**Kick-off: locking bar clamp**

Welders, fitters and joiners tell us that they lose time on screw clamps when they hold one job after another. We want a locking bar clamp: a hand clamp with one jaw that slides along a bar. The user closes it, it stays shut by itself, and it is then let go on purpose. We plan 20,000 a year.

What it must do:

- Hold anything from thin sheet to 175 mm thick, at any size between, and reach at least 55 mm in from the edge.
- Press with at least 1.75 kN at the middle of the jaws, at any opening. Resetting the force between thin and thick work is acceptable.
- Close with one hand, with no more than 200 N, and let go with no more than 60 N.
- Sit flat on parallel work, and also hold wedge-shaped work up to 6 degrees.
- Leave no marks on painted or soft work, yet be usable beside a weld.
- Take 50 closings a day for five years, in damp workshops and vans.

Limits:

- Mass: 1.3 kg at most.
- Storage: it must lie in a 350 x 300 mm drawer and hang in a rack slot 30 mm wide.
- Any adjustment must work with ordinary metric keys and spanners.

The works cost should stay under 12 euros, for a shop price near 40. Tooling may be paid for over three years. Processes and suppliers are open.

Please come back with a layout, the load cases and a list of what still needs testing.

---

## What the loads come to

I design for 1.96 kN, 12% above the target. The faces run from 41 to 75 mm ahead of the bar's centre, so the load acts at 58 mm.

- Bending in the bar: 1,960 N x 58 mm = 114 N m.
- Work stored wide open: the clamp should flex about 2.5 mm, so ½ x 1,960 N x 2.5 mm = 2.5 J. The lever turns 15 degrees against the handle, so a hand 110 mm from its pivot moves 29 mm, which makes 86 N on average. The 200 N limit leaves room for the peak and for friction.

## Covering 175 mm with a short squeeze

| Question | Option | Result |
|---|---|---|
| Taking up thickness | Sliding jaw on notches | 2 mm notches could waste 2 mm of a 2.5 mm stroke |
| | **Sliding jaw that cocks and grips by friction** | Nearly stepless on fine teeth |
| Pressing | Screw spindle | Many turns, and a second hand |
| | **Toggle** | One squeeze, and it holds past centre |
| Bar | Round, same area (14.3 mm) | 2.2 times the flex |
| | **Flat, 18 x 10 mm** | Stiff in the loaded direction |
| Body | Forged handle and lever | More dies and machining |
| | **Pressed 2.5 mm sheet** | Light, and quick to make |

The sliding jaw takes up the thickness, so the toggle repeats the same short stroke at every opening. The rail stands square to the handles, and the drawer limits both.

## A jaw that grips by tilting

The load tips the upper jaw until two opposite edges of its eye bite on the rail. They are 15.6 mm apart in height, so each presses with 1,960 x 58 / 15.6 = 7.3 kN. The jaw holds if friction exceeds 15.6 / (2 x 58), just under 0.14. A taller eye would need more. Dry plated steel gives about 0.15, so on a smooth rail the margin would be thin and the rail would have to stay free of oil. No workshop keeps it so, and a slip drops the work: the rail's narrow edges therefore have fine cross teeth, 0.2 mm deep and 1 mm apart. Each 0.1 mm that the eye sinks into these under load lifts the face by 0.1 x 58 / 15.6 = 0.4 mm and tilts it by 0.4 degrees, so force and flatness must be tested with them, as must fatigue, and grip when oiled with the load at the heel.

Tilting would also spoil the flat seat. The eye's 0.2 mm of play lets the jaw cock by 0.2 / 15.6, or 0.7 degrees. I therefore toe the upper face in by 2.5 degrees. That leaves 1.8 degrees, against 1.5 on the open lower face.

## Rail stiffness sets the force range

The fluted rail has a section modulus of about 492 mm³ at the roots of its teeth. Bending gives 231 MPa there, before the teeth's notch effect, and direct pull 12 MPa. The flutes take off 32 g and cost about 1% of the stiffness, the teeth about 3%.

Over 200 mm the rail's bending moves the face by 1.4 mm. That is over half of the stroke, so one setting cannot serve both sheet and 175 mm. An M8 force screw behind the toggle moves the locked face by 1.8 mm a turn, and about three quarters of a turn covers the range.

## Toggle, stop and release

The lower jaw turns on A, the lever joins it at B, and the link runs from C on the lever to a round foot at E. Open, C lies 9.3 mm below the line from B to E. Closing turns the jaw 2.5 degrees and raises its face by 2.5 mm.

- **Thrust:** 114 N m over a 36.2 mm arm is 3.1 kN.
- **Pivot A** carries 4.4 kN. Its rivet's thinnest section, 4.9 mm, sees 116 MPa in shear.
- **Past centre:** C stops 1.1 mm beyond the line, which gives up only 0.04 mm of squeeze. The link then rests on the release lever's nose, and the nose on the operating lever's floor.
- **Release:** the nose carries 3,140 x 1.1 / 23 = 150 N, 8 mm from its pivot. With the finger 85 mm back this needs 14 N before friction. With friction I estimate 45 N.

A spring of about 21 N pulls the jaw open against a step in the handle. An M5 angle screw limits how far the toggle folds. For wedges the force screw goes in by up to four turns, and the angle screw then sets the open jaw's angle.

## Pieces, materials and processes

| Piece | Material | Process, and what it asks |
|---|---|---|
| Rail | 16MnCr5 | Cold-drawn profile, sawn, edges toothed; one section before toothing |
| Handle | 16MnCr5 | Blanked, pressed and closed round the bush; one thickness |
| Tail bush, collar | C10C | Cold formed, pierced, tapped after welding; no undercuts |
| Sliding jaw | 42CrMo4 | Drop forged with 7 degrees of draft; eye milled and broached, face milled |
| Pivot jaw | C45 | Blanked, pressed, then drilled so that the holes line up |
| Jaw face | C45 | Blanked, V milled; welded with preheat, hardened with the jaw |
| Operating lever | S355 | Blanked, pressed, drilled; gentle flare |
| Toggle link | C45 | Blanked with a half-sheared peg, reamed, hardened |
| Release lever | S355 | Blanked, drilled |
| Rivets A, B, C | 16MnCr5 | Cold headed, case hardened except the tail |
| Release rivet | C10C | Cold headed |
| Caps | HDPE | Injection moulded; draft along the way they slide on |
| Release grip | PVC | Moulded over the release lever |
| Spring | Spring steel | Coiled |

Only the sliding jaw justifies forging dies: its solid eye and arm do not fold from sheet. Rail and handle share one steel, so the welded frame needs one quench. The 2.5 mm sheet would hold only two M8 threads, so a welded bush carries 16 mm of thread. Hardened rivets are meant for the daily closings, though the operating lever's holes at B stay soft and need a wear test. Nickel plating is meant for the damp, but riveting, staking and the eye's bite can break it, and the slotted pin is only oiled: both need a corrosion test.

**Bought:** M8 x 40 set screw, M5 x 16 screw, their lock nuts and a 3 x 20 mm slotted pin. They need a 4 mm key and 13 and 8 mm spanners.

## Building it without trapping a piece

1. Weld the bush and rail into the handle, drill the pivot, then harden and plate. The rail's top must be kept soft for staking.
2. Weld the face to the pivot jaw, harden and plate it, and drive in the slotted pin.
3. Rivet the jaw to the frame at A, and hook on the spring.
4. Weld the collar, which carries the angle screw's thread, into the operating lever. Rivet in the release lever and link, and fit the angle screw.
5. Feed the link's foot into the handle ahead of its lips, slide it back, and rivet B.
6. Fit the force screw and nut.
7. Slide on the upper jaw, and stake the rail's top as its end stop.
8. Snap on the caps.

The rivets are shouldered, so heading them does not clamp the pivots.

## Check against the brief

| Target | Verdict |
|---|---|
| 0 to 175 mm, any size between | Met: caps touching to 195 mm; 201 mm without caps |
| 55 mm reach | Met: 63 mm on flat work, where the lower jaw's cheeks stop it; 66 mm to the rail |
| 1.75 kN at any opening | To be tested; 1.96 kN estimated, with the force reset |
| Closing, 200 N | To be tested; 120 N on sheet and 160 N wide open estimated |
| Release, 60 N | To be tested; 45 N estimated |
| Flat on parallel work | Within 0.3 degrees by geometry on a smooth rail, as the jaw is pushed home; to be tested under load on the toothed one |
| 6 degree wedges | Partly met: 7 degrees, but only with the thick end towards the rail |
| No marks; beside a weld | Marks on soft work to be tested; the plastic caps pull off, and must come off near heat; the PVC grip cannot, so how it stands a weld's heat is to be tested |
| 50 closings a day, damp | To be tested, over 50 x 365 x 5 = 91,250 closings; fatigue at the rail's tooth roots to be worked out first |
| 1.3 kg | Met on estimate: about 1.05 kg; to be weighed |
| Drawer and rack | Met: about 258 x 308 mm with the lever dropped, 26 mm thick |
| Ordinary keys | Met |
| 12 euros | Not costed; pressed sheet, a single forging and standard screws serve it. Pieces must be priced before release, with the tooling spread over 3 x 20,000 clamps |

Weak spots:

- **Grip at the heel.** Work touching only the heel of the faces, 41 mm out, needs friction of 0.19. A smooth rail may let the jaw slip there; whether the toothed one holds it when oiled is to be tested.
- **Force follows opening.** A setting made for sheet gives about 44% of the force wide open. A wide-open setting used on sheet can give about 2.3 times the rating (2.5 mm of flex where sheet needs 1.1), at about 360 N on the lever and 2.3 x 45 = 104 N on the release, both over the brief's limits. Someone will forget to reset it, so before release the clamp must stand 4.5 kN at the jaws. This need is missed so far: the model that follows is sized for only 1.96 kN. At 4.5 kN the rail sees about 560 MPa, the toggle 7.2 kN and pivot A 10.1 kN; the rail, both jaws, handle, lever, link, rivets and welds have still to be worked out for this, and made stronger where they fall short. The release lever needs more leverage, to let go of such a load within 60 N. The lever's 360 N comes down only with the force, so the instructions must say to back the force screw out when closing takes over 200 N.
- **Wedges need both screws.** The angle screw alone gives only about 1.2 degrees. With the force screw four turns in, its lock nut has only about 4 mm of thread to hold on; an M8 x 45 screw, not in the model yet, must replace the 40 mm one to fill the nut. Work with its thick end outwards would take a swivelling face, at more height and cost: do you need it?

design.py (build123d, millimetres) builds the pieces and their assembly, and ends with product, the parts list, where each made piece names the folder of its shop programs.

FILE: design.py
"""Locking bar clamp: toggle pliers whose upper jaw slides on a rail. Opening 200 between the steel faces (195 with the caps on), throat 66, 1.96 kN.

The upper jaw locks by cocking on the rail. Open, the spring holds the lower jaw against a stop on the handle. The lever lifts pivot C
1.1 past the line from B to E, which raises the lower face by 2.5; the link's projection then lies on the release lever's nose, and the
nose on the lever's floor. Pressing the red tail pries C 1.6 back below the line.
The force screw moves only the locked end of this stroke, by 1.8 a turn, and so sets the force. With the upper jaw pushed home, play takes
0.4 of the stroke, and the rated force flexes the clamp by 1.1 shut and 2.5 wide open: from 0.6 of a turn out to an eighth in.
The angle screw limits how far the toggle folds, and with it the longest stroke. For tapered work the force screw goes in by up to
four turns; the angle screw then lifts the open jaw off its stop, to any angle up to 7 degrees.
"""
from math import atan2, cos, degrees, dist, radians, sin, tan

from build123d import *


# An outline is a list of corners, (x, z) or (x, z, radius), about its piece's origin.
# Pivots: jaw to frame, jaw to lever, lever to link, lever to release lever
A, B, C, R = (0, 0), (15, -33), (53.5, -25), (83, -30)
E = (127.5, 20.5)  # the centre of the link's round foot
A_HEIGHT = 63
PIVOT_PLAY, TENON_PLAY, SIDE_PLAY = 0.15, 0.1, 0.3

# Shouldered rivets: the pivot turns on the barrel, and only the tenon in the far cheek is upset
HEAD, SMALL_HEAD = (8.5, 2.2), (5.5, 1.5)  # across, high
HOLE_D, SMALL_HOLE_D = 6.2, 4
HOLES, SMALL_HOLES = (HOLE_D, 5), (SMALL_HOLE_D, 3)  # for barrel and tenon

# Rail, from A
RAIL_W, RAIL_R, RAIL_TOP = 18, 2, 235
RAIL_T, RAIL_FOOT = 10, -17
FLUTE_R, FLUTE_DEPTH = 6, 1.5  # the same flute on the back
DENT_AT, DENT_D, DENT_DEPTH = (5, 231.5), 5, 1
LUG_OUT, LUG_W, LUG_H, LUG_Z = 0.8, 8, 3, 232
TOOTH_DEPTH, TOOTH_PITCH, TEETH, TEETH_MIDDLE = 0.2, 1, 216, 123.5  # cross teeth on both narrow edges, for the sliding jaw's eye to bite on

# Jaw faces and their caps, from the middle of the face's tip
PAD_TIP, PAD_L = -75, 34
PAD_MIDDLE = PAD_TIP + PAD_L / 2
PAD_W, PAD_T, VEE_DEPTH = 21, 6, 2
NOSE_W, WELD_LEG = 13, 2  # the pivot jaw under the lower face, and the fillet weld along each side of it
STEP_AT, STEP_L, HEEL_W = 26, 1.7, 19.5  # the face's sides step in, and the cap's barbs snap in behind
PAD_STEP = [(STEP_AT, PAD_W / 2), (STEP_AT + STEP_L, HEEL_W / 2, 4)]
PAD_SIDE = [(0, PAD_W / 2, 3), *PAD_STEP, (PAD_L, HEEL_W / 2, 3)]
PAD_OUTLINE = [(x, -y, *r) for x, y, *r in PAD_SIDE] + PAD_SIDE[::-1]
UPPER_FACE, LOWER_FACE, UPPER_TILT, LOWER_TILT = 25.5, 2, 2.5, 1.5  # the upper face toes in: pushed home on the work, its jaw cocks and the faces come parallel
TOE_IN = Pos(X=PAD_MIDDLE) * Rot(Y=-UPPER_TILT) * Pos(X=-PAD_MIDDLE)
LOWER_PAD = Rot(Y=-LOWER_TILT) * Pos(PAD_TIP, 0, LOWER_FACE)
CAP_L, CAP_WALL, CAP_R, CAP_RAKE = 32.5, 3, 0.8, 6
CAP_W, CAP_PLAY, CAP_DRAFT, POCKET_H = 26, 0.3, 0.5, 3.5
CAP_SLOT = NOSE_W + 2 * (WELD_LEG + 0.5)  # the lips pass outside the welds
BARB_CREST, BARB_GRIP, BARB_H = STEP_AT + 1.2, 0.4, 2  # on over 12 degrees, off over 24
BARB = [(x, PAD_W / 2 + y) for x, y in ((BARB_CREST - 2, 0.5), (BARB_CREST, -BARB_GRIP), (BARB_CREST + 1, -BARB_GRIP), (CAP_L, 0.5))]

# Sliding jaw, from the rail's centre at the level of its face's middle
ARM_OUTLINE = [(-72, 0.5), (-70.5, 20, 11), (-18, 30.7, 6), (-12, 27), (-12, 12.5), (-30.5, 10, 8), (-40, 0.5)]
PAD_BOSS = [(PAD_TIP, -2, 2), (PAD_TIP + PAD_L, -2, 2), (PAD_TIP + PAD_L, 9), (PAD_TIP + 5, 9), (PAD_TIP, 7.5, 2)]  # as forged, under the cap
ARM_BEVEL = [(-30, 6, 10), (-18, 6, 20), (-18, 3.5, 12)]  # x, y, z: the facet under the arm, ahead of the eye's shoulder
EYE_ROWS = [(-30, 17, 27.5, 5), (-18.5, 15.5, 30.6, 7), (-15.5, 11.5, 31.2, 11), (12.5, 15.3, 30, 11), (15.5, 20.5, 26.5, 7), (16.2, 21.5, 25.5, 1.5)]  # x, bottom, top, half width
EYE_RIDGE, EYE_SLOPE = 23.5, 14
MOUTH_Z, MOUTH_OVER, MOUTH_R = 15.3, 2, 4.1  # the sloping lower mouth is milled level with its rear edge: the eye bears over 15.6, and locks from a friction of 0.14
ARM_T, ARM_R, ARM_COVE, EYE_PLAY, FORGE_DRAFT, FORGE_STOCK = 12, 1.5, 2, 0.2, 7, 1

# Fixed handle, from A
HANDLE_TOP, HANDLE_END = 29, 143
HANDLE_T = 2.5
HANDLE_W, HOLD_W = RAIL_T + 2 * HANDLE_T, 17
LINK_T = 5  # the release lever's too
# x, width, bottom, and the flat of the roof, on which the link's foot rides with its whole width
HANDLE_ROWS = [(-10, HANDLE_W, -34, 1), (60, HANDLE_W, -34, 1), (95, HOLD_W, -3, 1), (108, HOLD_W, 8, LINK_T), (138, HOLD_W, 10, LINK_T), (HANDLE_END, HOLD_W, 11.5, 1)]
PIN_AT, PIN_D, PIN_L, PIN_WALL, PIN_SLOT = (15, -20), 3, 20, 0.6, 0.36  # the spring's anchor in the jaw, a slotted pin in a drilled hole
OPEN_STOP = PIN_AT[1] + PIN_D / 2
JAW_STOPS = [(17.5, -12.3, 3), (17.5, OPEN_STOP, 1.5), (10.4, OPEN_STOP, 1.5), (8.4, -24, 1.2)]  # a step in each cheek stops that pin: open, and 12 degrees shut
HANDLE_OUTLINE = [(108, 8), (57, 2.5, 20), *JAW_STOPS, (-RAIL_W / 2, RAIL_FOOT, 2), (-RAIL_W / 2, 7.5, 2), (16.3, 9, 1.5), (19.5, 30), (HANDLE_END, 30), (HANDLE_END, 10.4)]
DIP_L, DIP_W = 10, 8  # two slots in the roof leave a strap, which is pressed down for the spring's hook
STRAP_AT, STRAP_W, STRAP_T = (90.5, 24.7), 2.5, 2.3
STRAP_PATH = [(-5, 1.3), (-3.7, 0), (3.7, 0), (5, 1.3)]
DIP_SLOTS = [[(STRAP_AT[0] + way * x / 2, way * y * DIP_W / 2, 1) for x, y in ((STRAP_W, -1), (DIP_L, -1), (DIP_L, 1), (STRAP_W, 1))] for way in (1, -1)]

TAIL_L, TAIL_D, TAIL_LAND, TAIL_CONE = 21, 12.5, 1, 8
SPIGOT_D, SPIGOT_L, RELIEF_D, THREAD_FROM = 11.9, 6, 8.2, 5
TAIL_PROFILE = [(SPIGOT_D / 2, -SPIGOT_L), (SPIGOT_D / 2, 0), (HOLD_W / 2, 0), (HOLD_W / 2, TAIL_LAND), (TAIL_D / 2, TAIL_CONE), (TAIL_D / 2, TAIL_L)]

# Force screw, M8: a flat-pointed set screw
FORCE_D, FORCE_PITCH, FORCE_L, FORCE_CHAMFER = 8, 1.25, 40, 0.6
SOCKET_AF, SOCKET_DEPTH = 4, 5  # for a 4 mm hexagon key

# Pivot jaw, from A
JAW_T = 2.5
JAW_W, JAW_R = HANDLE_W + 2 * (SIDE_PLAY + JAW_T), 2.5 * JAW_T
JAW_FLARE, FLARE_R = (-42, -19), 20
JAW_FLOOR = [(-78.5, 5), (-66.5, -18.3, 16), (40, -46.3)]
JAW_OUTLINE = [(-80, -45), (-80, -4), (-40, -4, 3), (-15.5, -8, 3), (-9.6, 7.3, 2), (9.8, 8.3, 3), (22.5, -27, 8), (22.5, -39.2, 7), (9.5, -39.2, 4), (6.5, -34, 1), (2, -45)]
EAR_AT, EAR_R = (18, -36), 11.5
NOTCH_FROM, NOTCH_R = 6, 2  # the floor's notch between the ears

# Toggle link, from C
LINK_TOE = [(-4, 4.6, 6), (-13.6, -2.2, 2), (-10.5, -6.1, 2.5), (-5, -4.6, 4), (1.2, -6.8, 6)]  # meets the angle screw
LINK_NOTCH = [(21.6, 7.8, 2.5), (22.8, 14.5, 5), (31.2, 14.3, 2.5)]
FOOT_R = 5.9  # a solid foot, round about E, which rocks on the screw's point and under the handle's roof
LINK_FOOT = [(-12.6, -10.2, 5), (3.8, -8.2, 4), (8.5, 8.2, FOOT_R), (-13.3, 2.7, 10)]  # from E
LINK_OUTLINE = [*LINK_TOE, *LINK_NOTCH, *[(x + E[0] - C[0], z + E[1] - C[1], r) for x, z, r in LINK_FOOT]]
PEG_AT, PEG_D, PEG_H = (E[0] - C[0] - 6, E[1] - C[1] - 2.4), 6, 2.5  # half sheared out of the foot, which it traps behind the handle's lips

# Operating lever, from B
LEVER_T = 2.5
LEVER_W, SPOON_W = LINK_T + 2 * (SIDE_PLAY + LEVER_T), 18
EAR_W = LEVER_W + 2 * (SIDE_PLAY + JAW_T)
LEVER_R, SPOON_R, LEVER_FLARE = 4.5, 8, (72, 106)
LEVER_FLOOR = [(-10, -12.6), (27, -7.3), (58, -5.3), (90, -9.6), (126, -21.5), (152, -34)]
LEVER_OUTLINE = [(-6.3, -6.3, 6), (-6.3, 6, 6), (38, 14.8, 40), (70, 10, 80), (100, -3, 100), (125, -11.5, 40), (140, -20, 12), (145.5, -29.3, 2), (141, -36), (8.5, -36), (8.5, -6.3, 1.5)]
C_ON_LEVER, R_ON_LEVER = [(x - B[0], z - B[1]) for x, z in (C, R)]

# Angle screw, M5, from B: it stands 0.7 short of the link's toe, which leaves the force screw half a turn of further stroke
ANGLE_D, ANGLE_PITCH, ANGLE_L, ANGLE_OUT = 5, 0.8, 16, 7.5
COLLAR_D, COLLAR_H = 8, 1.2
PILOT_D, PILOT_L, PILOT_HOLE_D, PILOT_HOLE_L = 7, 3, 7.1, 3.3  # it stands square in a hole of the lever's floor
DRILL_POINT = 0.3 * PILOT_HOLE_D
ANGLE_AT, ANGLE_TILT = (31, 0, -6.8), 6.5
ANGLE_SEAT = Pos(ANGLE_AT) * Rot(Y=180 - ANGLE_TILT)

# Release lever and its grip, from R
# The link rolls out along the nose's crown, 8 from R while the toggle is tight and 18 once it is slack
RELEASE_NOSE = [(-19.5, -4.8, 1.5), (-19.5, 0, 1.5), (-13.3, 2.4, 50), (-5, 4.5, 4), (-0.5, 5, 4), (4, 4.2, 2)]
RELEASE_OUTLINE = [*RELEASE_NOSE, (16.5, 6.6, 4), (31, 0, 20), (50, -3, 30), (66, -7.5, 30), (95.5, -19.5, 2.5), (95.5, -25.5, 2.5), (85, -23, 10), (68, -15, 30), (50, -10.4, 60), (31, -6.7, 30), (3, -4.5, 20)]
GRIP_OUTLINE = [(31.5, -8.3), (31.5, 1.5), (50, -1.5, 30), (67, -6, 30), (97.5, -19, 2.5), (97.5, -28.8, 2), (84.5, -25, 10), (68, -16.8, 30), (50, -12.1, 60)]
PADDLE_OUTLINE = [(40, -3.3, 2), (47, 2, 3), (68, -5.3, 60), (98, -18.4, 2.5), (98, -26.5, 2.5), (67, -11, 60)]
GRIP_R, PADDLE_R = 1.2, 1.5
GRIP_W, PADDLE_W, GRIP_DRAFT = 8, 11, 4

# Extension spring, hooked round the jaw's pin and the handle's strap
SPRING_D, SPRING_WIRE = 6, 0.8
HOOK_PAST_PIN, HOOK_PAST_STRAP = (PIN_D + SPRING_WIRE) / 2, 2.1
SPRING_L = dist(PIN_AT, STRAP_AT) + HOOK_PAST_PIN + HOOK_PAST_STRAP
SPRING_ANGLE = degrees(atan2(STRAP_AT[1] - PIN_AT[1], STRAP_AT[0] - PIN_AT[0]))

# The four rivets: head, holes, grip, far cheek
JAW_RIVET, LEVER_RIVET = (HEAD, HOLES, JAW_W, JAW_T), (HEAD, HOLES, EAR_W, JAW_T)
LINK_RIVET, RELEASE_RIVET = (HEAD, HOLES, LEVER_W, LEVER_T), (SMALL_HEAD, SMALL_HOLES, LEVER_W, LEVER_T)

THROUGH = 40  # long enough to cut through any piece


def outline(corners):
    """The face within the corners, each rounded by its radius."""
    points, edges, ends = [Vector(c[:2]) for c in corners], [], []
    for k, (at, corner) in enumerate(zip(points, corners)):
        back, on = (points[k - 1] - at).normalized(), (points[(k + 1) % len(points)] - at).normalized()
        reach = sum(corner[2:]) / tan(radians(back.get_angle(on)) / 2)
        ends.append((at + back * reach, at + on * reach))
        if reach:
            edges.append(Edge.make_tangent_arc(ends[k][0], -back, ends[k][1]))
    return Face(Wire(edges + [Edge.make_line(ends[k - 1][1], ends[k][0]) for k in range(len(ends))]))


def mirrored(side):
    """The corners of one side, and those of the other."""
    return side + [(-y, *rest) for y, *rest in side[::-1] if y]


def slab(corners, width=THROUGH, draft=0, edge=0):
    """An outline on the side plane, made solid to both sides."""
    with BuildPart() as part:
        with BuildSketch(Plane.XZ):
            add(outline(corners))
        extrude(amount=width / 2, taper=draft)
        if edge:
            fillet(part.edges().group_by(Axis.Y)[0], edge)
        mirror(about=Plane.XZ)
    return part.part


def cross_hole(at, d):
    """The room of a hole from side to side."""
    return Solid.make_cylinder(d / 2, THROUGH, Plane((at[0], -THROUGH / 2, at[1]), z_dir=(0, 1, 0)))


def rivet_holes(at, holes):
    """The room of a shouldered rivet in a channel: the barrel's hole in the near cheek, the tenon's in the far one."""
    return [Pos(Y=-THROUGH / 2) * cross_hole(at, holes[0]), cross_hole(at, holes[1])]


def make_rail(staked=True):
    with BuildPart() as rail:
        with BuildSketch(Plane.XY.offset(RAIL_FOOT)):
            RectangleRounded(RAIL_W, RAIL_T, RAIL_R)
            with GridLocations(0, RAIL_T + 2 * (FLUTE_R - FLUTE_DEPTH), 1, 2):
                Circle(FLUTE_R, mode=Mode.SUBTRACT)
        extrude(amount=RAIL_TOP - RAIL_FOOT)
        add(cross_hole(A, HOLE_D), mode=Mode.SUBTRACT)
        if staked:  # two dents swell the rear edge to a lug, the sliding jaw's end stop
            with Locations([Pos(DENT_AT[0], side * RAIL_T / 2, DENT_AT[1]) * Rot(X=90) for side in (1, -1)]):
                Cylinder(DENT_D / 2, 2 * DENT_DEPTH, mode=Mode.SUBTRACT)
            with BuildSketch(Plane.XY.offset(LUG_Z)):
                with Locations((RAIL_W / 2 + LUG_OUT - RAIL_R, 0)):
                    RectangleRounded(2 * RAIL_R, LUG_W, RAIL_R - 0.2)
            extrude(amount=LUG_H)
        with BuildSketch(Plane((0, RAIL_T / 2, TEETH_MIDDLE), (1, 0, 0), (0, -1, 0))):  # the gaps between the teeth, whose crests keep the rail's width
            with GridLocations(RAIL_W, TOOTH_PITCH, 2, TEETH):
                RegularPolygon(TOOTH_DEPTH, 4)
        extrude(amount=RAIL_T, mode=Mode.SUBTRACT)
    return rail.part


def vee():
    """The V-recess for round work along a jaw face."""
    with BuildPart() as groove:
        with BuildSketch(Plane.YZ):
            RegularPolygon(VEE_DEPTH, 4)
        extrude(amount=PAD_L + 8, both=True)
    return groove.part


def make_jaw_face():
    with BuildPart() as face:
        with BuildSketch():
            add(outline(PAD_OUTLINE))
        extrude(amount=-PAD_T)
        add(vee(), mode=Mode.SUBTRACT)
    return face.part


def cap_block():
    """The cap's outside."""
    with BuildPart() as block:
        with BuildSketch(Plane.YZ.offset(CAP_L)):
            with Locations((0, -PAD_T / 2)):
                RectangleRounded(CAP_W, PAD_T + 2 * CAP_WALL, CAP_R)
        extrude(amount=-CAP_L - CAP_WALL, taper=CAP_DRAFT)
        split(bisect_by=Plane((-CAP_WALL, 0, CAP_WALL), z_dir=(cos(radians(CAP_RAKE)), 0, sin(radians(CAP_RAKE)))))
    return block.part


def cap_pocket():
    """The room over the barbs, which ends at the cap's front wall."""
    with BuildPart() as pocket:
        with BuildSketch(Plane.YZ):
            Rectangle(PAD_W + CAP_PLAY, POCKET_H, align=(Align.CENTER, Align.MAX))
        extrude(amount=CAP_L, taper=-CAP_DRAFT)
    return pocket.part


def make_cap():
    with BuildPart() as cap:
        add(cap_block())
        add(cap_pocket(), mode=Mode.SUBTRACT)
        with BuildSketch(Plane.YZ.offset(BARB_CREST)):  # open to the front, where the steel that forms the barbs comes in
            with Locations((0, -POCKET_H)):
                Rectangle(PAD_W + CAP_PLAY, PAD_T - POCKET_H, align=(Align.CENTER, Align.MAX))
                Rectangle(CAP_SLOT, PAD_T + CAP_WALL, align=(Align.CENTER, Align.MAX))
        extrude(amount=CAP_L, both=True, taper=-CAP_DRAFT, mode=Mode.SUBTRACT)
        with BuildSketch(Plane.XY.offset(BARB_H - PAD_T)):
            add(outline(BARB))
            mirror(about=Plane.XZ)
        extrude(amount=-BARB_H - CAP_WALL / 2)
    return cap.part


def jaw_forging():
    """The sliding jaw as it leaves the dies, with stock on the face and its sides."""
    arm, half, slope = ARM_T / 2, PAD_W / 2 + FORGE_STOCK, tan(radians(FORGE_DRAFT))
    side = [(half, -PAD_T), (half, PAD_T - (half - CAP_SLOT / 2) * slope, 1), (arm, PAD_T + (CAP_SLOT / 2 - arm) * slope, ARM_COVE), (arm, 2 * PAD_T)]
    with BuildPart() as pad:
        with BuildSketch(Plane.YZ):
            add(outline(mirrored(side)))
        extrude(amount=PAD_TIP - 1)
        add(slab(PAD_BOSS, 2 * half + 1, FORGE_DRAFT), mode=Mode.INTERSECT)
    with BuildPart() as bevelled:
        add(slab(ARM_OUTLINE, ARM_T, FORGE_DRAFT, ARM_R))
        for way in (1, -1):
            a, b, c = (Vector(x, way * y, z) for x, y, z in ARM_BEVEL)
            split(bisect_by=Plane(a, z_dir=(c - a).cross(b - a) * way))
    with BuildPart() as forging:
        for x, bottom, top, half in EYE_ROWS:
            crown, r = half * slope, min(top - bottom, 2 * half) / 10
            upper, lower = [(half - abs(z - EYE_RIDGE) * tan(radians(EYE_SLOPE)), z, r) for z in (top - crown, bottom + crown)]
            with BuildSketch(Plane.YZ.offset(x)):
                add(outline(mirrored([(0, bottom), lower, (half, EYE_RIDGE, 2 * r), upper, (0, top)])))
        loft(ruled=True)
        add(bevelled.part)
        add(TOE_IN * pad.part)
    return forging.part


def make_sliding_jaw():
    with BuildPart() as jaw:
        add(jaw_forging())
        split(bisect_by=Plane(TOE_IN))
        with BuildSketch(Plane(TOE_IN * Pos(PAD_TIP, 0, PAD_T + 1))):  # the sides of the face
            add(outline([(-1, PAD_W), (-1, PAD_W / 2), *PAD_STEP, (PAD_L + 1, HEEL_W / 2), (PAD_L + 1, PAD_W)]))
            mirror(about=Plane.XZ)
        extrude(amount=-PAD_T - 1, mode=Mode.SUBTRACT)
        with Locations(TOE_IN * Pos(X=PAD_TIP)):
            add(vee(), mode=Mode.SUBTRACT)
        with BuildSketch():
            RectangleRounded(RAIL_W + EYE_PLAY, RAIL_T + EYE_PLAY, RAIL_R)
        extrude(amount=THROUGH, mode=Mode.SUBTRACT)
        with BuildSketch():
            RectangleRounded(RAIL_W + MOUTH_OVER, RAIL_T + MOUTH_OVER, MOUTH_R)
        extrude(amount=MOUTH_Z, mode=Mode.SUBTRACT)
    return jaw.part


def handle_form(inset, closed):
    """The handle's outside, or with an inset its inside."""
    with BuildPart() as form:
        for x, width, bottom, flat in HANDLE_ROWS:
            bottom, half = bottom if closed else HANDLE_ROWS[0][2], width / 2 - inset
            with BuildSketch(Plane.YZ.offset(x)):
                add(outline(mirrored([(half, bottom + inset, half - 0.5), (half, HANDLE_TOP - inset, half - flat / 2)])))
        loft(ruled=True)
    return form.part


def make_handle(closed=True):
    """Closed, its lips are rolled in to trap the link's foot, and the spring's strap is pressed down."""
    with BuildPart() as handle:
        add(handle_form(0, closed))
        add(handle_form(HANDLE_T, closed), mode=Mode.SUBTRACT)
        add(slab(HANDLE_OUTLINE), mode=Mode.INTERSECT)
        with BuildSketch(Plane.XY.offset(E[1])):
            Rectangle(2 * HANDLE_END, LINK_T + 2 * SIDE_PLAY)
        extrude(amount=-E[1], mode=Mode.SUBTRACT)
        with BuildSketch(Plane.XY.offset(E[1])):
            add([outline(slot) for slot in DIP_SLOTS])
            if closed:
                with Locations((STRAP_AT[0], 0)):
                    Rectangle(STRAP_W + 2, DIP_W)
        extrude(amount=THROUGH, mode=Mode.SUBTRACT)
        if closed:
            with BuildSketch(Plane((STRAP_AT[0], 0, STRAP_AT[1]), (0, 1, 0), (1, 0, 0))):
                with BuildLine():
                    FilletPolyline(*STRAP_PATH, radius=1.5)
                trace(line_width=STRAP_T)
            extrude(amount=STRAP_W / 2, both=True)
        add(cross_hole(A, HOLE_D), mode=Mode.SUBTRACT)
    return handle.part

def make_tail_bush():
    with BuildPart() as bush:
        with BuildSketch(Plane.XZ):
            Polygon(*TAIL_PROFILE, (FORCE_D / 2, TAIL_L), (FORCE_D / 2, THREAD_FROM), (RELIEF_D / 2, THREAD_FROM), (RELIEF_D / 2, -SPIGOT_L), align=None)
        revolve()
    return bush.part


def make_force_screw():
    """ISO 4026."""
    with BuildPart() as screw:
        Cylinder(FORCE_D / 2, FORCE_L, align=(Align.CENTER, Align.CENTER, Align.MAX))
        chamfer(screw.edges().filter_by(GeomType.CIRCLE), FORCE_CHAMFER)
        with BuildSketch():
            RegularPolygon(SOCKET_AF / 2, 6, major_radius=False)
        extrude(amount=-SOCKET_DEPTH, mode=Mode.SUBTRACT)
    return screw.part

def jaw_form(inset):
    """The pivot jaw's outside, or with an inset its inside."""
    front, rear = JAW_FLOOR[0][0], JAW_FLOOR[-1][0]
    nose, wide = NOSE_W / 2 - inset, JAW_W / 2 - inset
    plan = [(front, nose), (JAW_FLARE[0], nose, FLARE_R + inset), (JAW_FLARE[1], wide, FLARE_R - inset), (rear, wide)]
    with BuildPart() as form:
        with BuildSketch(Plane.XZ):
            add(outline([*JAW_FLOOR, (rear, 20), (front, 20)]))
            if inset:
                offset(amount=-inset)
        extrude(amount=JAW_W, both=True)
        with BuildSketch():
            add(outline([(x, -y, *r) for x, y, *r in plan] + plan[::-1]))
        extrude(amount=50, both=True, mode=Mode.INTERSECT)
        floor = form.faces().filter_by(lambda f: f.normal_at().Z < -0.3)
        fillet(floor.edges().filter_by(lambda e: abs(e.center().Y) > 1), JAW_R - inset)
        for side in (1, -1):  # the ears step in to the lever's width
            with BuildSketch(Plane((EAR_AT[0], side * (EAR_W / 2 - inset), EAR_AT[1]), (1, 0, 0), (0, side, 0))):
                with Locations((0, side * EAR_R)):
                    SlotCenterToCenter(2 * EAR_R, 2 * (EAR_R + inset * tan(radians(45 / 2))), rotation=90)
            extrude(amount=JAW_T, taper=-45, mode=Mode.SUBTRACT)
    return form.part


def make_pivot_jaw():
    with BuildPart() as jaw:
        add(jaw_form(0))
        add(jaw_form(JAW_T), mode=Mode.SUBTRACT)
        add(slab(JAW_OUTLINE), mode=Mode.INTERSECT)
        with Locations(LOWER_PAD):  # the seat of the jaw face
            Box(2 * PAD_L, THROUGH, 2 * PAD_T, mode=Mode.SUBTRACT)
        with BuildSketch():
            with Locations((NOTCH_FROM, 0)):
                RectangleRounded(THROUGH, EAR_W - 2 * JAW_T, NOTCH_R, align=(Align.MIN, Align.CENTER))
        extrude(amount=-A_HEIGHT, mode=Mode.SUBTRACT)
        add([*rivet_holes(A, HOLES), *rivet_holes(B, HOLES), cross_hole(PIN_AT, PIN_D)], mode=Mode.SUBTRACT)
    return jaw.part


def lever_form(inset, sections=21):
    """The operating lever's outside, or with an inset its inside: a narrow channel that flares to a round spoon."""
    floor = Edge.make_spline([Vector(x, 0, z) for x, z in LEVER_FLOOR])
    faces = []
    for k in range(sections):
        at, way = floor @ (k / (sections - 1)), floor % (k / (sections - 1))
        f = min(max((at.X - LEVER_FLARE[0]) / (LEVER_FLARE[1] - LEVER_FLARE[0]), 0), 1)
        f = f * f * (3 - 2 * f)
        half, r = (LEVER_W + f * (SPOON_W - LEVER_W)) / 2 - inset, LEVER_R + f * (SPOON_R - LEVER_R) - inset
        low = at.Z + inset / way.X
        faces.append(Plane.YZ.offset(at.X) * outline([(-half, low, r), (half, low, r), (half, 20), (-half, 20)]))
    return Solid.make_loft([face.outer_wire() for face in faces])


def make_lever():
    with BuildPart() as lever:
        add(lever_form(0))
        add(lever_form(LEVER_T), mode=Mode.SUBTRACT)
        add(slab(LEVER_OUTLINE), mode=Mode.INTERSECT)
        add([cross_hole((0, 0), HOLE_D), *rivet_holes(C_ON_LEVER, HOLES), *rivet_holes(R_ON_LEVER, SMALL_HOLES)], mode=Mode.SUBTRACT)
        with BuildSketch(Plane(ANGLE_SEAT * Rot(X=90))):  # the collar's hole
            Polygon((0, -PILOT_HOLE_L - DRILL_POINT), (PILOT_HOLE_D / 2, -PILOT_HOLE_L), (PILOT_HOLE_D / 2, 1), (0, 1), align=None)
        revolve(axis=Axis(ANGLE_SEAT), mode=Mode.SUBTRACT)
    return lever.part


def make_collar():
    with BuildPart() as collar:
        Cylinder(COLLAR_D / 2, COLLAR_H, align=(Align.CENTER, Align.CENTER, Align.MIN))
        Cylinder(PILOT_D / 2, PILOT_L, align=(Align.CENTER, Align.CENTER, Align.MAX))
        Hole(ANGLE_D / 2)
    return collar.part


def make_link():
    with BuildPart() as link:
        add(slab(LINK_OUTLINE, LINK_T))
        add(cross_hole((0, 0), HOLE_D), mode=Mode.SUBTRACT)
        for side, mode in ((1, Mode.ADD), (-1, Mode.SUBTRACT)):  # the peg, and the pit behind it
            with BuildSketch(Plane.XZ.offset(side * LINK_T / 2)):
                with Locations(PEG_AT):
                    Circle(PEG_D / 2)
            extrude(amount=PEG_H, mode=mode)
    return link.part


def make_release_lever():
    with BuildPart() as release:
        add(slab(RELEASE_OUTLINE, LINK_T))
        add(cross_hole((0, 0), SMALL_HOLE_D), mode=Mode.SUBTRACT)
    return release.part


def grip_body():
    """The grip's outside: a sleeve with a broader paddle along its top."""
    with BuildPart() as body:
        add(slab(GRIP_OUTLINE, GRIP_W, GRIP_DRAFT, GRIP_R))
        add(slab(PADDLE_OUTLINE, PADDLE_W, GRIP_DRAFT, PADDLE_R))
    return body.part


def make_grip():
    with BuildPart() as grip:
        add(grip_body())
        add(make_release_lever(), mode=Mode.SUBTRACT)
    return grip.part


def make_spring():
    """The room of its coils and hooks"""
    with BuildPart() as spring:
        with BuildSketch():
            Circle(SPRING_D / 2)
            Circle(SPRING_D / 2 - SPRING_WIRE, mode=Mode.SUBTRACT)
        extrude(amount=SPRING_L)
        eye = (SPRING_D - SPRING_WIRE) / 2
        add([cross_hole((0, z), SPRING_D - 2 * SPRING_WIRE) for z in (eye, SPRING_L - eye)], mode=Mode.SUBTRACT)  # the eyes of its hooks
    return spring.part


def make_rivet(head, holes, grip, cheek, tail=0):
    """A shouldered round-head rivet as set; with a tail, as it is put in. Its shoulder lies on the inside of the far cheek."""
    rim, high, barrel, tenon = head[0] / 2, head[1], holes[0] - PIVOT_PLAY, holes[1] - TENON_PLAY
    ball = (rim ** 2 + high ** 2) / (2 * high)
    with BuildPart() as rivet:
        with BuildSketch(Plane.XZ):
            with BuildLine():
                RadiusArc((0, high), (rim, 0), ball)
                Polyline((rim, 0), (barrel / 2, 0), (barrel / 2, cheek - grip), (tenon / 2, cheek - grip), (tenon / 2, -grip - tail))
                if tail:
                    Polyline((tenon / 2, -grip - tail), (0, -grip - tail), (0, high))
                else:
                    Line((tenon / 2, -grip), (rim, -grip))
                    RadiusArc((rim, -grip), (0, -grip - high), ball)
                    Line((0, -grip - high), (0, high))
            make_face()
        revolve()
    return rivet.part


def hexagon(af, high):
    """A chamfered nut or bolt head."""
    with BuildPart() as head:
        Cylinder(0.6 * af, high, align=(Align.CENTER, Align.CENTER, Align.MIN))
        chamfer(head.edges().filter_by(GeomType.CIRCLE), 0.1 * af)
        with BuildSketch():
            RegularPolygon(af / 2, 6, major_radius=False)
        extrude(amount=high, mode=Mode.INTERSECT)
    return head.part


def make_nut(d, af, high):
    """ISO 4032."""
    with BuildPart() as nut:
        add(hexagon(af, high))
        Hole(d / 2)
    return nut.part


def make_angle_screw():
    """ISO 4017."""
    with BuildPart() as screw:
        add(hexagon(8, 3.5))
        Cylinder(ANGLE_D / 2, ANGLE_L, align=(Align.CENTER, Align.CENTER, Align.MAX))
        chamfer(screw.edges().sort_by(Axis.Z)[0], 0.6)
    return screw.part


def make_spring_pin():
    """ISO 8752, as fitted."""
    with BuildPart() as pin:
        Cylinder(PIN_D / 2, PIN_L)
        chamfer(pin.edges().filter_by(GeomType.CIRCLE), PIN_WALL, PIN_WALL / 2)
        Hole(PIN_D / 2 - PIN_WALL)
        Box(PIN_SLOT, PIN_D, PIN_L, align=(Align.CENTER, Align.MAX, Align.CENTER), mode=Mode.SUBTRACT)
    return pin.part


def spot(point, y=0):
    return [point[0], y, point[1] + A_HEIGHT]


def place(point, y=0):
    return Pos(*spot(point, y))


if __name__ == "__main__":
    cap = make_cap()
    angle_seat = place(B) * ANGLE_SEAT
    spring_seat = place(PIN_AT) * Rot(Y=90 - SPRING_ANGLE) * Pos(Z=-HOOK_PAST_PIN)
    assembly = Compound(children=[
        place(A) * make_rail(),  # Rail-1
        place(A) * make_handle(),  # Handle-1
        place((HANDLE_END, E[1])) * Rot(Y=90) * make_tail_bush(),  # Tail bush-1
        place((0, UPPER_FACE)) * make_sliding_jaw(),  # Sliding jaw-1
        place(A) * make_pivot_jaw(),  # Pivot jaw-1
        place(A) * LOWER_PAD * make_jaw_face(),  # Jaw face-1
        place(A) * LOWER_PAD * Rot(Y=CAP_DRAFT) * cap,  # Cap-1
        place((0, UPPER_FACE)) * TOE_IN * Pos(X=PAD_TIP) * Rot(X=180) * Rot(Y=CAP_DRAFT) * cap,  # Cap-2
        place(B) * make_lever(),  # Lever-1
        angle_seat * make_collar(),  # Collar-1
        place(C) * make_link(),  # Toggle link-1
        place(R) * make_release_lever(),  # Release lever-1
        place(R) * make_grip(),  # Release grip-1
        place((E[0] + FOOT_R + FORCE_L, E[1])) * Rot(Y=90) * make_force_screw(),  # Force screw-1
        place((HANDLE_END + TAIL_L, E[1])) * Rot(Y=90) * Rot(Z=90) * make_nut(FORCE_D, 13, 6.8),  # Force nut-1
        angle_seat * Pos(Z=ANGLE_OUT) * make_angle_screw(),  # Angle screw-1
        angle_seat * Pos(Z=COLLAR_H) * make_nut(ANGLE_D, 8, 4.7),  # Angle nut-1
        spring_seat * make_spring(),  # Spring-1
        place(PIN_AT) * Rot(X=90) * make_spring_pin(),  # Spring pin-1
        place(A, -JAW_W / 2) * Rot(X=90) * make_rivet(*JAW_RIVET),  # Jaw rivet-1
        place(B, -EAR_W / 2) * Rot(X=90) * make_rivet(*LEVER_RIVET),  # Lever rivet-1
        place(C, -LEVER_W / 2) * Rot(X=90) * make_rivet(*LINK_RIVET),  # Link rivet-1
        place(R, -LEVER_W / 2) * Rot(X=90) * make_rivet(*RELEASE_RIVET),  # Release rivet-1
    ])

    # Travels, in mm and degrees
    SLIDE_DOWN, SLIDE_UP = -19.2, 176.5
    LEVER_SHUT, LEVER_FREED, LEVER_EASED = 17.75, 13.7, 14
    RELEASE_PRESSED = -5.8
    FORCE_IN, FORCE_OUT = 4 * 360, 1.25 * 360  # from 7 degrees of taper to no force
    ANGLE_IN = 2 * 360  # until the head meets its nut
    FRONT, UP, DOWN, AHEAD, REAR = [0, -1, 0], [0, 0, 1], [0, 0, -1], [-1, 0, 0], [1, 0, 0]
    CLAMPING_N = 1960
    NICKEL = "nickel plated steel"
    CASE_STEEL = "case-hardening steel 16MnCr5"
    angle_axis = list(Plane(angle_seat).z_dir)

    def plated(folder, material, **more):
        return {"folder": folder, "material": material, "finish": NICKEL, **more}

    def bought(name):
        return {"bought": name, "finish": NICKEL}

    product = {
        "name": "Locking bar clamp", "yearly": 20000, "stands": False,
        "pieces": {
            "Rail": plated("rail", CASE_STEEL, set=True),
            "Handle": plated("handle", CASE_STEEL, set=True),
            "Tail bush": plated("tail_bush", "cold-heading steel C10C", threads=[{"male": False, "d": FORCE_D, "pitch": FORCE_PITCH, "from": [0, 0, THREAD_FROM], "to": [0, 0, TAIL_L]}]),
            "Sliding jaw": plated("sliding_jaw", "alloy steel 42CrMo4"),
            "Pivot jaw": plated("pivot_jaw", "steel C45"),
            "Jaw face": plated("jaw_face", "steel C45"),
            "Lever": plated("lever", "structural steel S355"),
            "Collar": plated("collar", "cold-heading steel C10C", threads=[{"male": False, "d": ANGLE_D, "pitch": ANGLE_PITCH, "from": [0, 0, -PILOT_L], "to": [0, 0, COLLAR_H]}]),
            "Toggle link": plated("toggle_link", "steel C45"),
            "Release lever": plated("release_lever", "structural steel S355"),
            "Jaw rivet": plated("jaw_rivet", CASE_STEEL, set=True),
            "Lever rivet": plated("lever_rivet", CASE_STEEL, set=True),
            "Link rivet": plated("link_rivet", CASE_STEEL, set=True),
            "Release rivet": plated("release_rivet", "cold-heading steel C10C", set=True),
            "Cap": {"folder": "cap", "material": "HDPE", "finish": "#34333d plastic"},
            "Release grip": {"folder": "release_grip", "material": "PVC", "finish": "#d03a30 plastic"},
            "Spring": {"folder": "spring", "material": "spring steel", "finish": NICKEL},
            "Force screw": bought(f"ISO4026 M{FORCE_D}x{FORCE_L}"),
            "Force nut": bought(f"ISO4032 M{FORCE_D}"),
            "Angle screw": bought(f"ISO4017 M{ANGLE_D}x{ANGLE_L}"),
            "Angle nut": bought(f"ISO4032 M{ANGLE_D}"),
            "Spring pin": {"bought": f"slotted spring pin ISO 8752 {PIN_D} x {PIN_L}, heavy duty, 6.32 kN", "material": "spring steel", "finish": "oiled spring steel", "grams": 0.66, "flexible": True}},
        "bodies": {
            "frame": ["Rail-1", "Handle-1", "Tail bush-1"],
            "sliding jaw": ["Sliding jaw-1", "Cap-2"],
            "jaw": ["Pivot jaw-1", "Jaw face-1", "Cap-1", "Spring pin-1", "Jaw rivet-1", "Lever rivet-1"],
            "lever": ["Lever-1", "Collar-1", "Link rivet-1", "Release rivet-1"],
            "link": ["Toggle link-1"],
            "release": ["Release lever-1", "Release grip-1"],
            "force screw": ["Force screw-1"], "force nut": ["Force nut-1"],
            "angle screw": ["Angle screw-1"], "angle nut": ["Angle nut-1"]},
        "joins": [
            ["Rail-1", "Handle-1", "weld"], ["Tail bush-1", "Handle-1", "weld"], ["Jaw face-1", "Pivot jaw-1", "weld"], ["Collar-1", "Lever-1", "weld"],  # TIG, before tapping, hardening and plating
            ["Cap-1", "Jaw face-1", "snap"], ["Cap-2", "Sliding jaw-1", "snap"], ["Spring pin-1", "Pivot jaw-1", "press"],
            ["Jaw rivet-1", "Pivot jaw-1", "stake"], ["Lever rivet-1", "Pivot jaw-1", "stake"], ["Link rivet-1", "Lever-1", "stake"], ["Release rivet-1", "Lever-1", "stake"],
            ["Release grip-1", "Release lever-1", "overmould"]],
        "joints": [
            {"name": "slide", "type": "slide", "on": "frame", "moves": "sliding jaw", "at": spot((0, UPPER_FACE + EYE_RIDGE)), "axis": UP, "range": [SLIDE_DOWN, SLIDE_UP],
             "holds_by": ["Sliding jaw-1", "Rail-1"]},
            {"name": "jaw", "type": "hinge", "on": "frame", "moves": "jaw", "at": spot(A), "axis": FRONT},
            {"name": "lever", "type": "hinge", "on": "jaw", "moves": "lever", "at": spot(B), "axis": FRONT, "range": [0, LEVER_SHUT]},  # once the jaw is on its stop, it drops 4 degrees more, to the angle screw
            {"name": "release", "type": "hinge", "on": "lever", "moves": "release", "at": spot(R), "axis": FRONT, "range": [RELEASE_PRESSED, 0], "holds_by": "hand"},
            {"name": "force screw", "type": "screw", "on": "frame", "moves": "force screw", "at": spot(E), "axis": REAR, "pitch": FORCE_PITCH, "range": [-FORCE_IN, FORCE_OUT],
             "after": {"force nut": FORCE_IN, "lever": LEVER_EASED}, "holds_by": ["Force nut-1", "Tail bush-1"]},  # its working range: it also screws right out
            {"name": "link", "type": "ball", "on": "force screw", "moves": "link", "at": spot(E), "axis": REAR},  # off the screw, the foot can slide 9 forward behind the lips, until the jaw meets its stop
            {"name": "force nut", "type": "screw", "on": "force screw", "moves": "force nut", "at": spot(E), "axis": REAR, "pitch": FORCE_PITCH, "range": [0, 8.5 * 360], "comes_out": True},
            {"name": "angle screw", "type": "screw", "on": "lever", "moves": "angle screw", "at": list(angle_seat.position), "axis": angle_axis, "pitch": ANGLE_PITCH, "range": [-ANGLE_IN, 21 * 360], "comes_out": True,
             "after": {"angle nut": ANGLE_IN, "lever": LEVER_EASED}, "holds_by": ["Angle nut-1", "Collar-1"]},
            {"name": "angle nut", "type": "screw", "on": "angle screw", "moves": "angle nut", "at": list(angle_seat.position), "axis": angle_axis, "pitch": ANGLE_PITCH, "range": [0, ANGLE_IN]}],
        "loops": [{"between": ["link", "lever"], "at": spot(C), "axis": FRONT}],
        "stops": [
            {"joint": "slide", "at": SLIDE_DOWN, "between": ["Cap-2", "Cap-1"]},
            {"joint": "slide", "at": SLIDE_UP, "between": ["Sliding jaw-1", "Rail-1"]},
            {"joint": "lever", "at": 0, "between": ["Spring pin-1", "Handle-1"]},
            {"joint": "lever", "at": LEVER_SHUT, "between": ["Toggle link-1", "Release lever-1"]},
            {"joint": "release", "at": RELEASE_PRESSED, "between": ["Release grip-1", "Lever-1"]},
            {"joint": "release", "at": 0, "between": ["Release lever-1", "Lever-1"]}],
        "springs": [{"copy": "Spring-1", "from": ["jaw", list(spring_seat.position)], "to": ["frame", list((spring_seat * Pos(Z=SPRING_L)).position)]}],
        "order": [
            {"put": ["Tail bush-1"]},
            {"put": ["Handle-1"], "from": UP, "travel": 30},
            {"put": ["Rail-1"], "from": AHEAD, "travel": 25},
            {"group": "jaw", "steps": [
                {"put": ["Pivot jaw-1"]},
                {"put": ["Jaw face-1"], "from": UP, "travel": 20},
                {"put": ["Spring pin-1"], "from": FRONT, "travel": 25}]},
            {"put": ["@jaw"], "from": DOWN, "travel": 40},
            {"put": ["Jaw rivet-1"], "from": FRONT, "travel": 30},  # each tenon is headed on an orbital riveter; the shoulder keeps the side play
            {"put": ["Spring-1"], "from": [0.5, 0, -0.87], "travel": 40},  # hooked on the strap, then stretched to the pin
            {"group": "release", "steps": [{"put": ["Release lever-1"]}, {"put": ["Release grip-1"], "from": [0.95, 0, -0.3], "travel": 75}]},  # moulded in place, not slid on
            {"group": "angle screw", "steps": [{"put": ["Angle screw-1"]}, {"put": ["Angle nut-1"], "from": [-v for v in angle_axis], "travel": 18}]},
            {"group": "lever", "steps": [
                {"put": ["Lever-1"]},
                {"put": ["Collar-1"], "from": angle_axis, "travel": 10},
                {"put": ["@release"], "from": UP, "travel": 30},
                {"put": ["Release rivet-1"], "from": FRONT, "travel": 20},
                {"put": ["Toggle link-1"], "from": UP, "travel": 30},
                {"put": ["Link rivet-1"], "from": FRONT, "travel": 20},
                {"put": ["@angle screw"], "from": angle_axis, "travel": 15}]},
            {"put": ["@lever"], "turn": {"at": spot(E), "axis": FRONT, "angle": 10}, "path": [[-24, 0, 0], [0, 0, -50]]},  # the foot goes in ahead of the lips and slides back; the lever is then swung up between the ears
            {"put": ["Lever rivet-1"], "from": FRONT, "travel": 25},
            {"put": ["Force screw-1"], "from": REAR, "travel": 45},
            {"put": ["Force nut-1"], "from": REAR, "travel": 15},
            {"put": ["Sliding jaw-1"], "from": UP, "travel": 215},  # then the rail is staked
            {"put": ["Cap-1"], "from": [-cos(radians(LOWER_TILT)), 0, -sin(radians(LOWER_TILT))], "travel": 40},
            {"put": ["Cap-2"], "from": [-cos(radians(UPPER_TILT)), 0, -sin(radians(UPPER_TILT))], "travel": 40}],
        "show": [
            {"move": {"slide": 150}, "seconds": 1.2},
            {"move": {"slide": -15}, "seconds": 1.3},
            {"move": {"lever": LEVER_SHUT}, "seconds": 1.2},
            {"move": {"release": RELEASE_PRESSED, "lever": LEVER_FREED}, "seconds": 0.8},
            {"move": {"lever": 0}, "seconds": 0.7},
            {"move": {"slide": 0, "release": 0}, "seconds": 0.8}],
        "spec": {"size": [260, 25, 290], "grams": 1180,
                 "work": [{"drive": "lever", "by": "hand", "out": "jaw", "travel": 2.5, "newtons": CLAMPING_N * -PAD_MIDDLE}],  # degrees and N mm
                 "loads": [{"on": "Sliding jaw-1", "newtons": CLAMPING_N, "way": UP, "at": spot((PAD_MIDDLE, UPPER_FACE))},
                           {"on": "Jaw face-1", "newtons": CLAMPING_N, "way": DOWN, "at": spot((PAD_MIDDLE, 0))}]},
    }
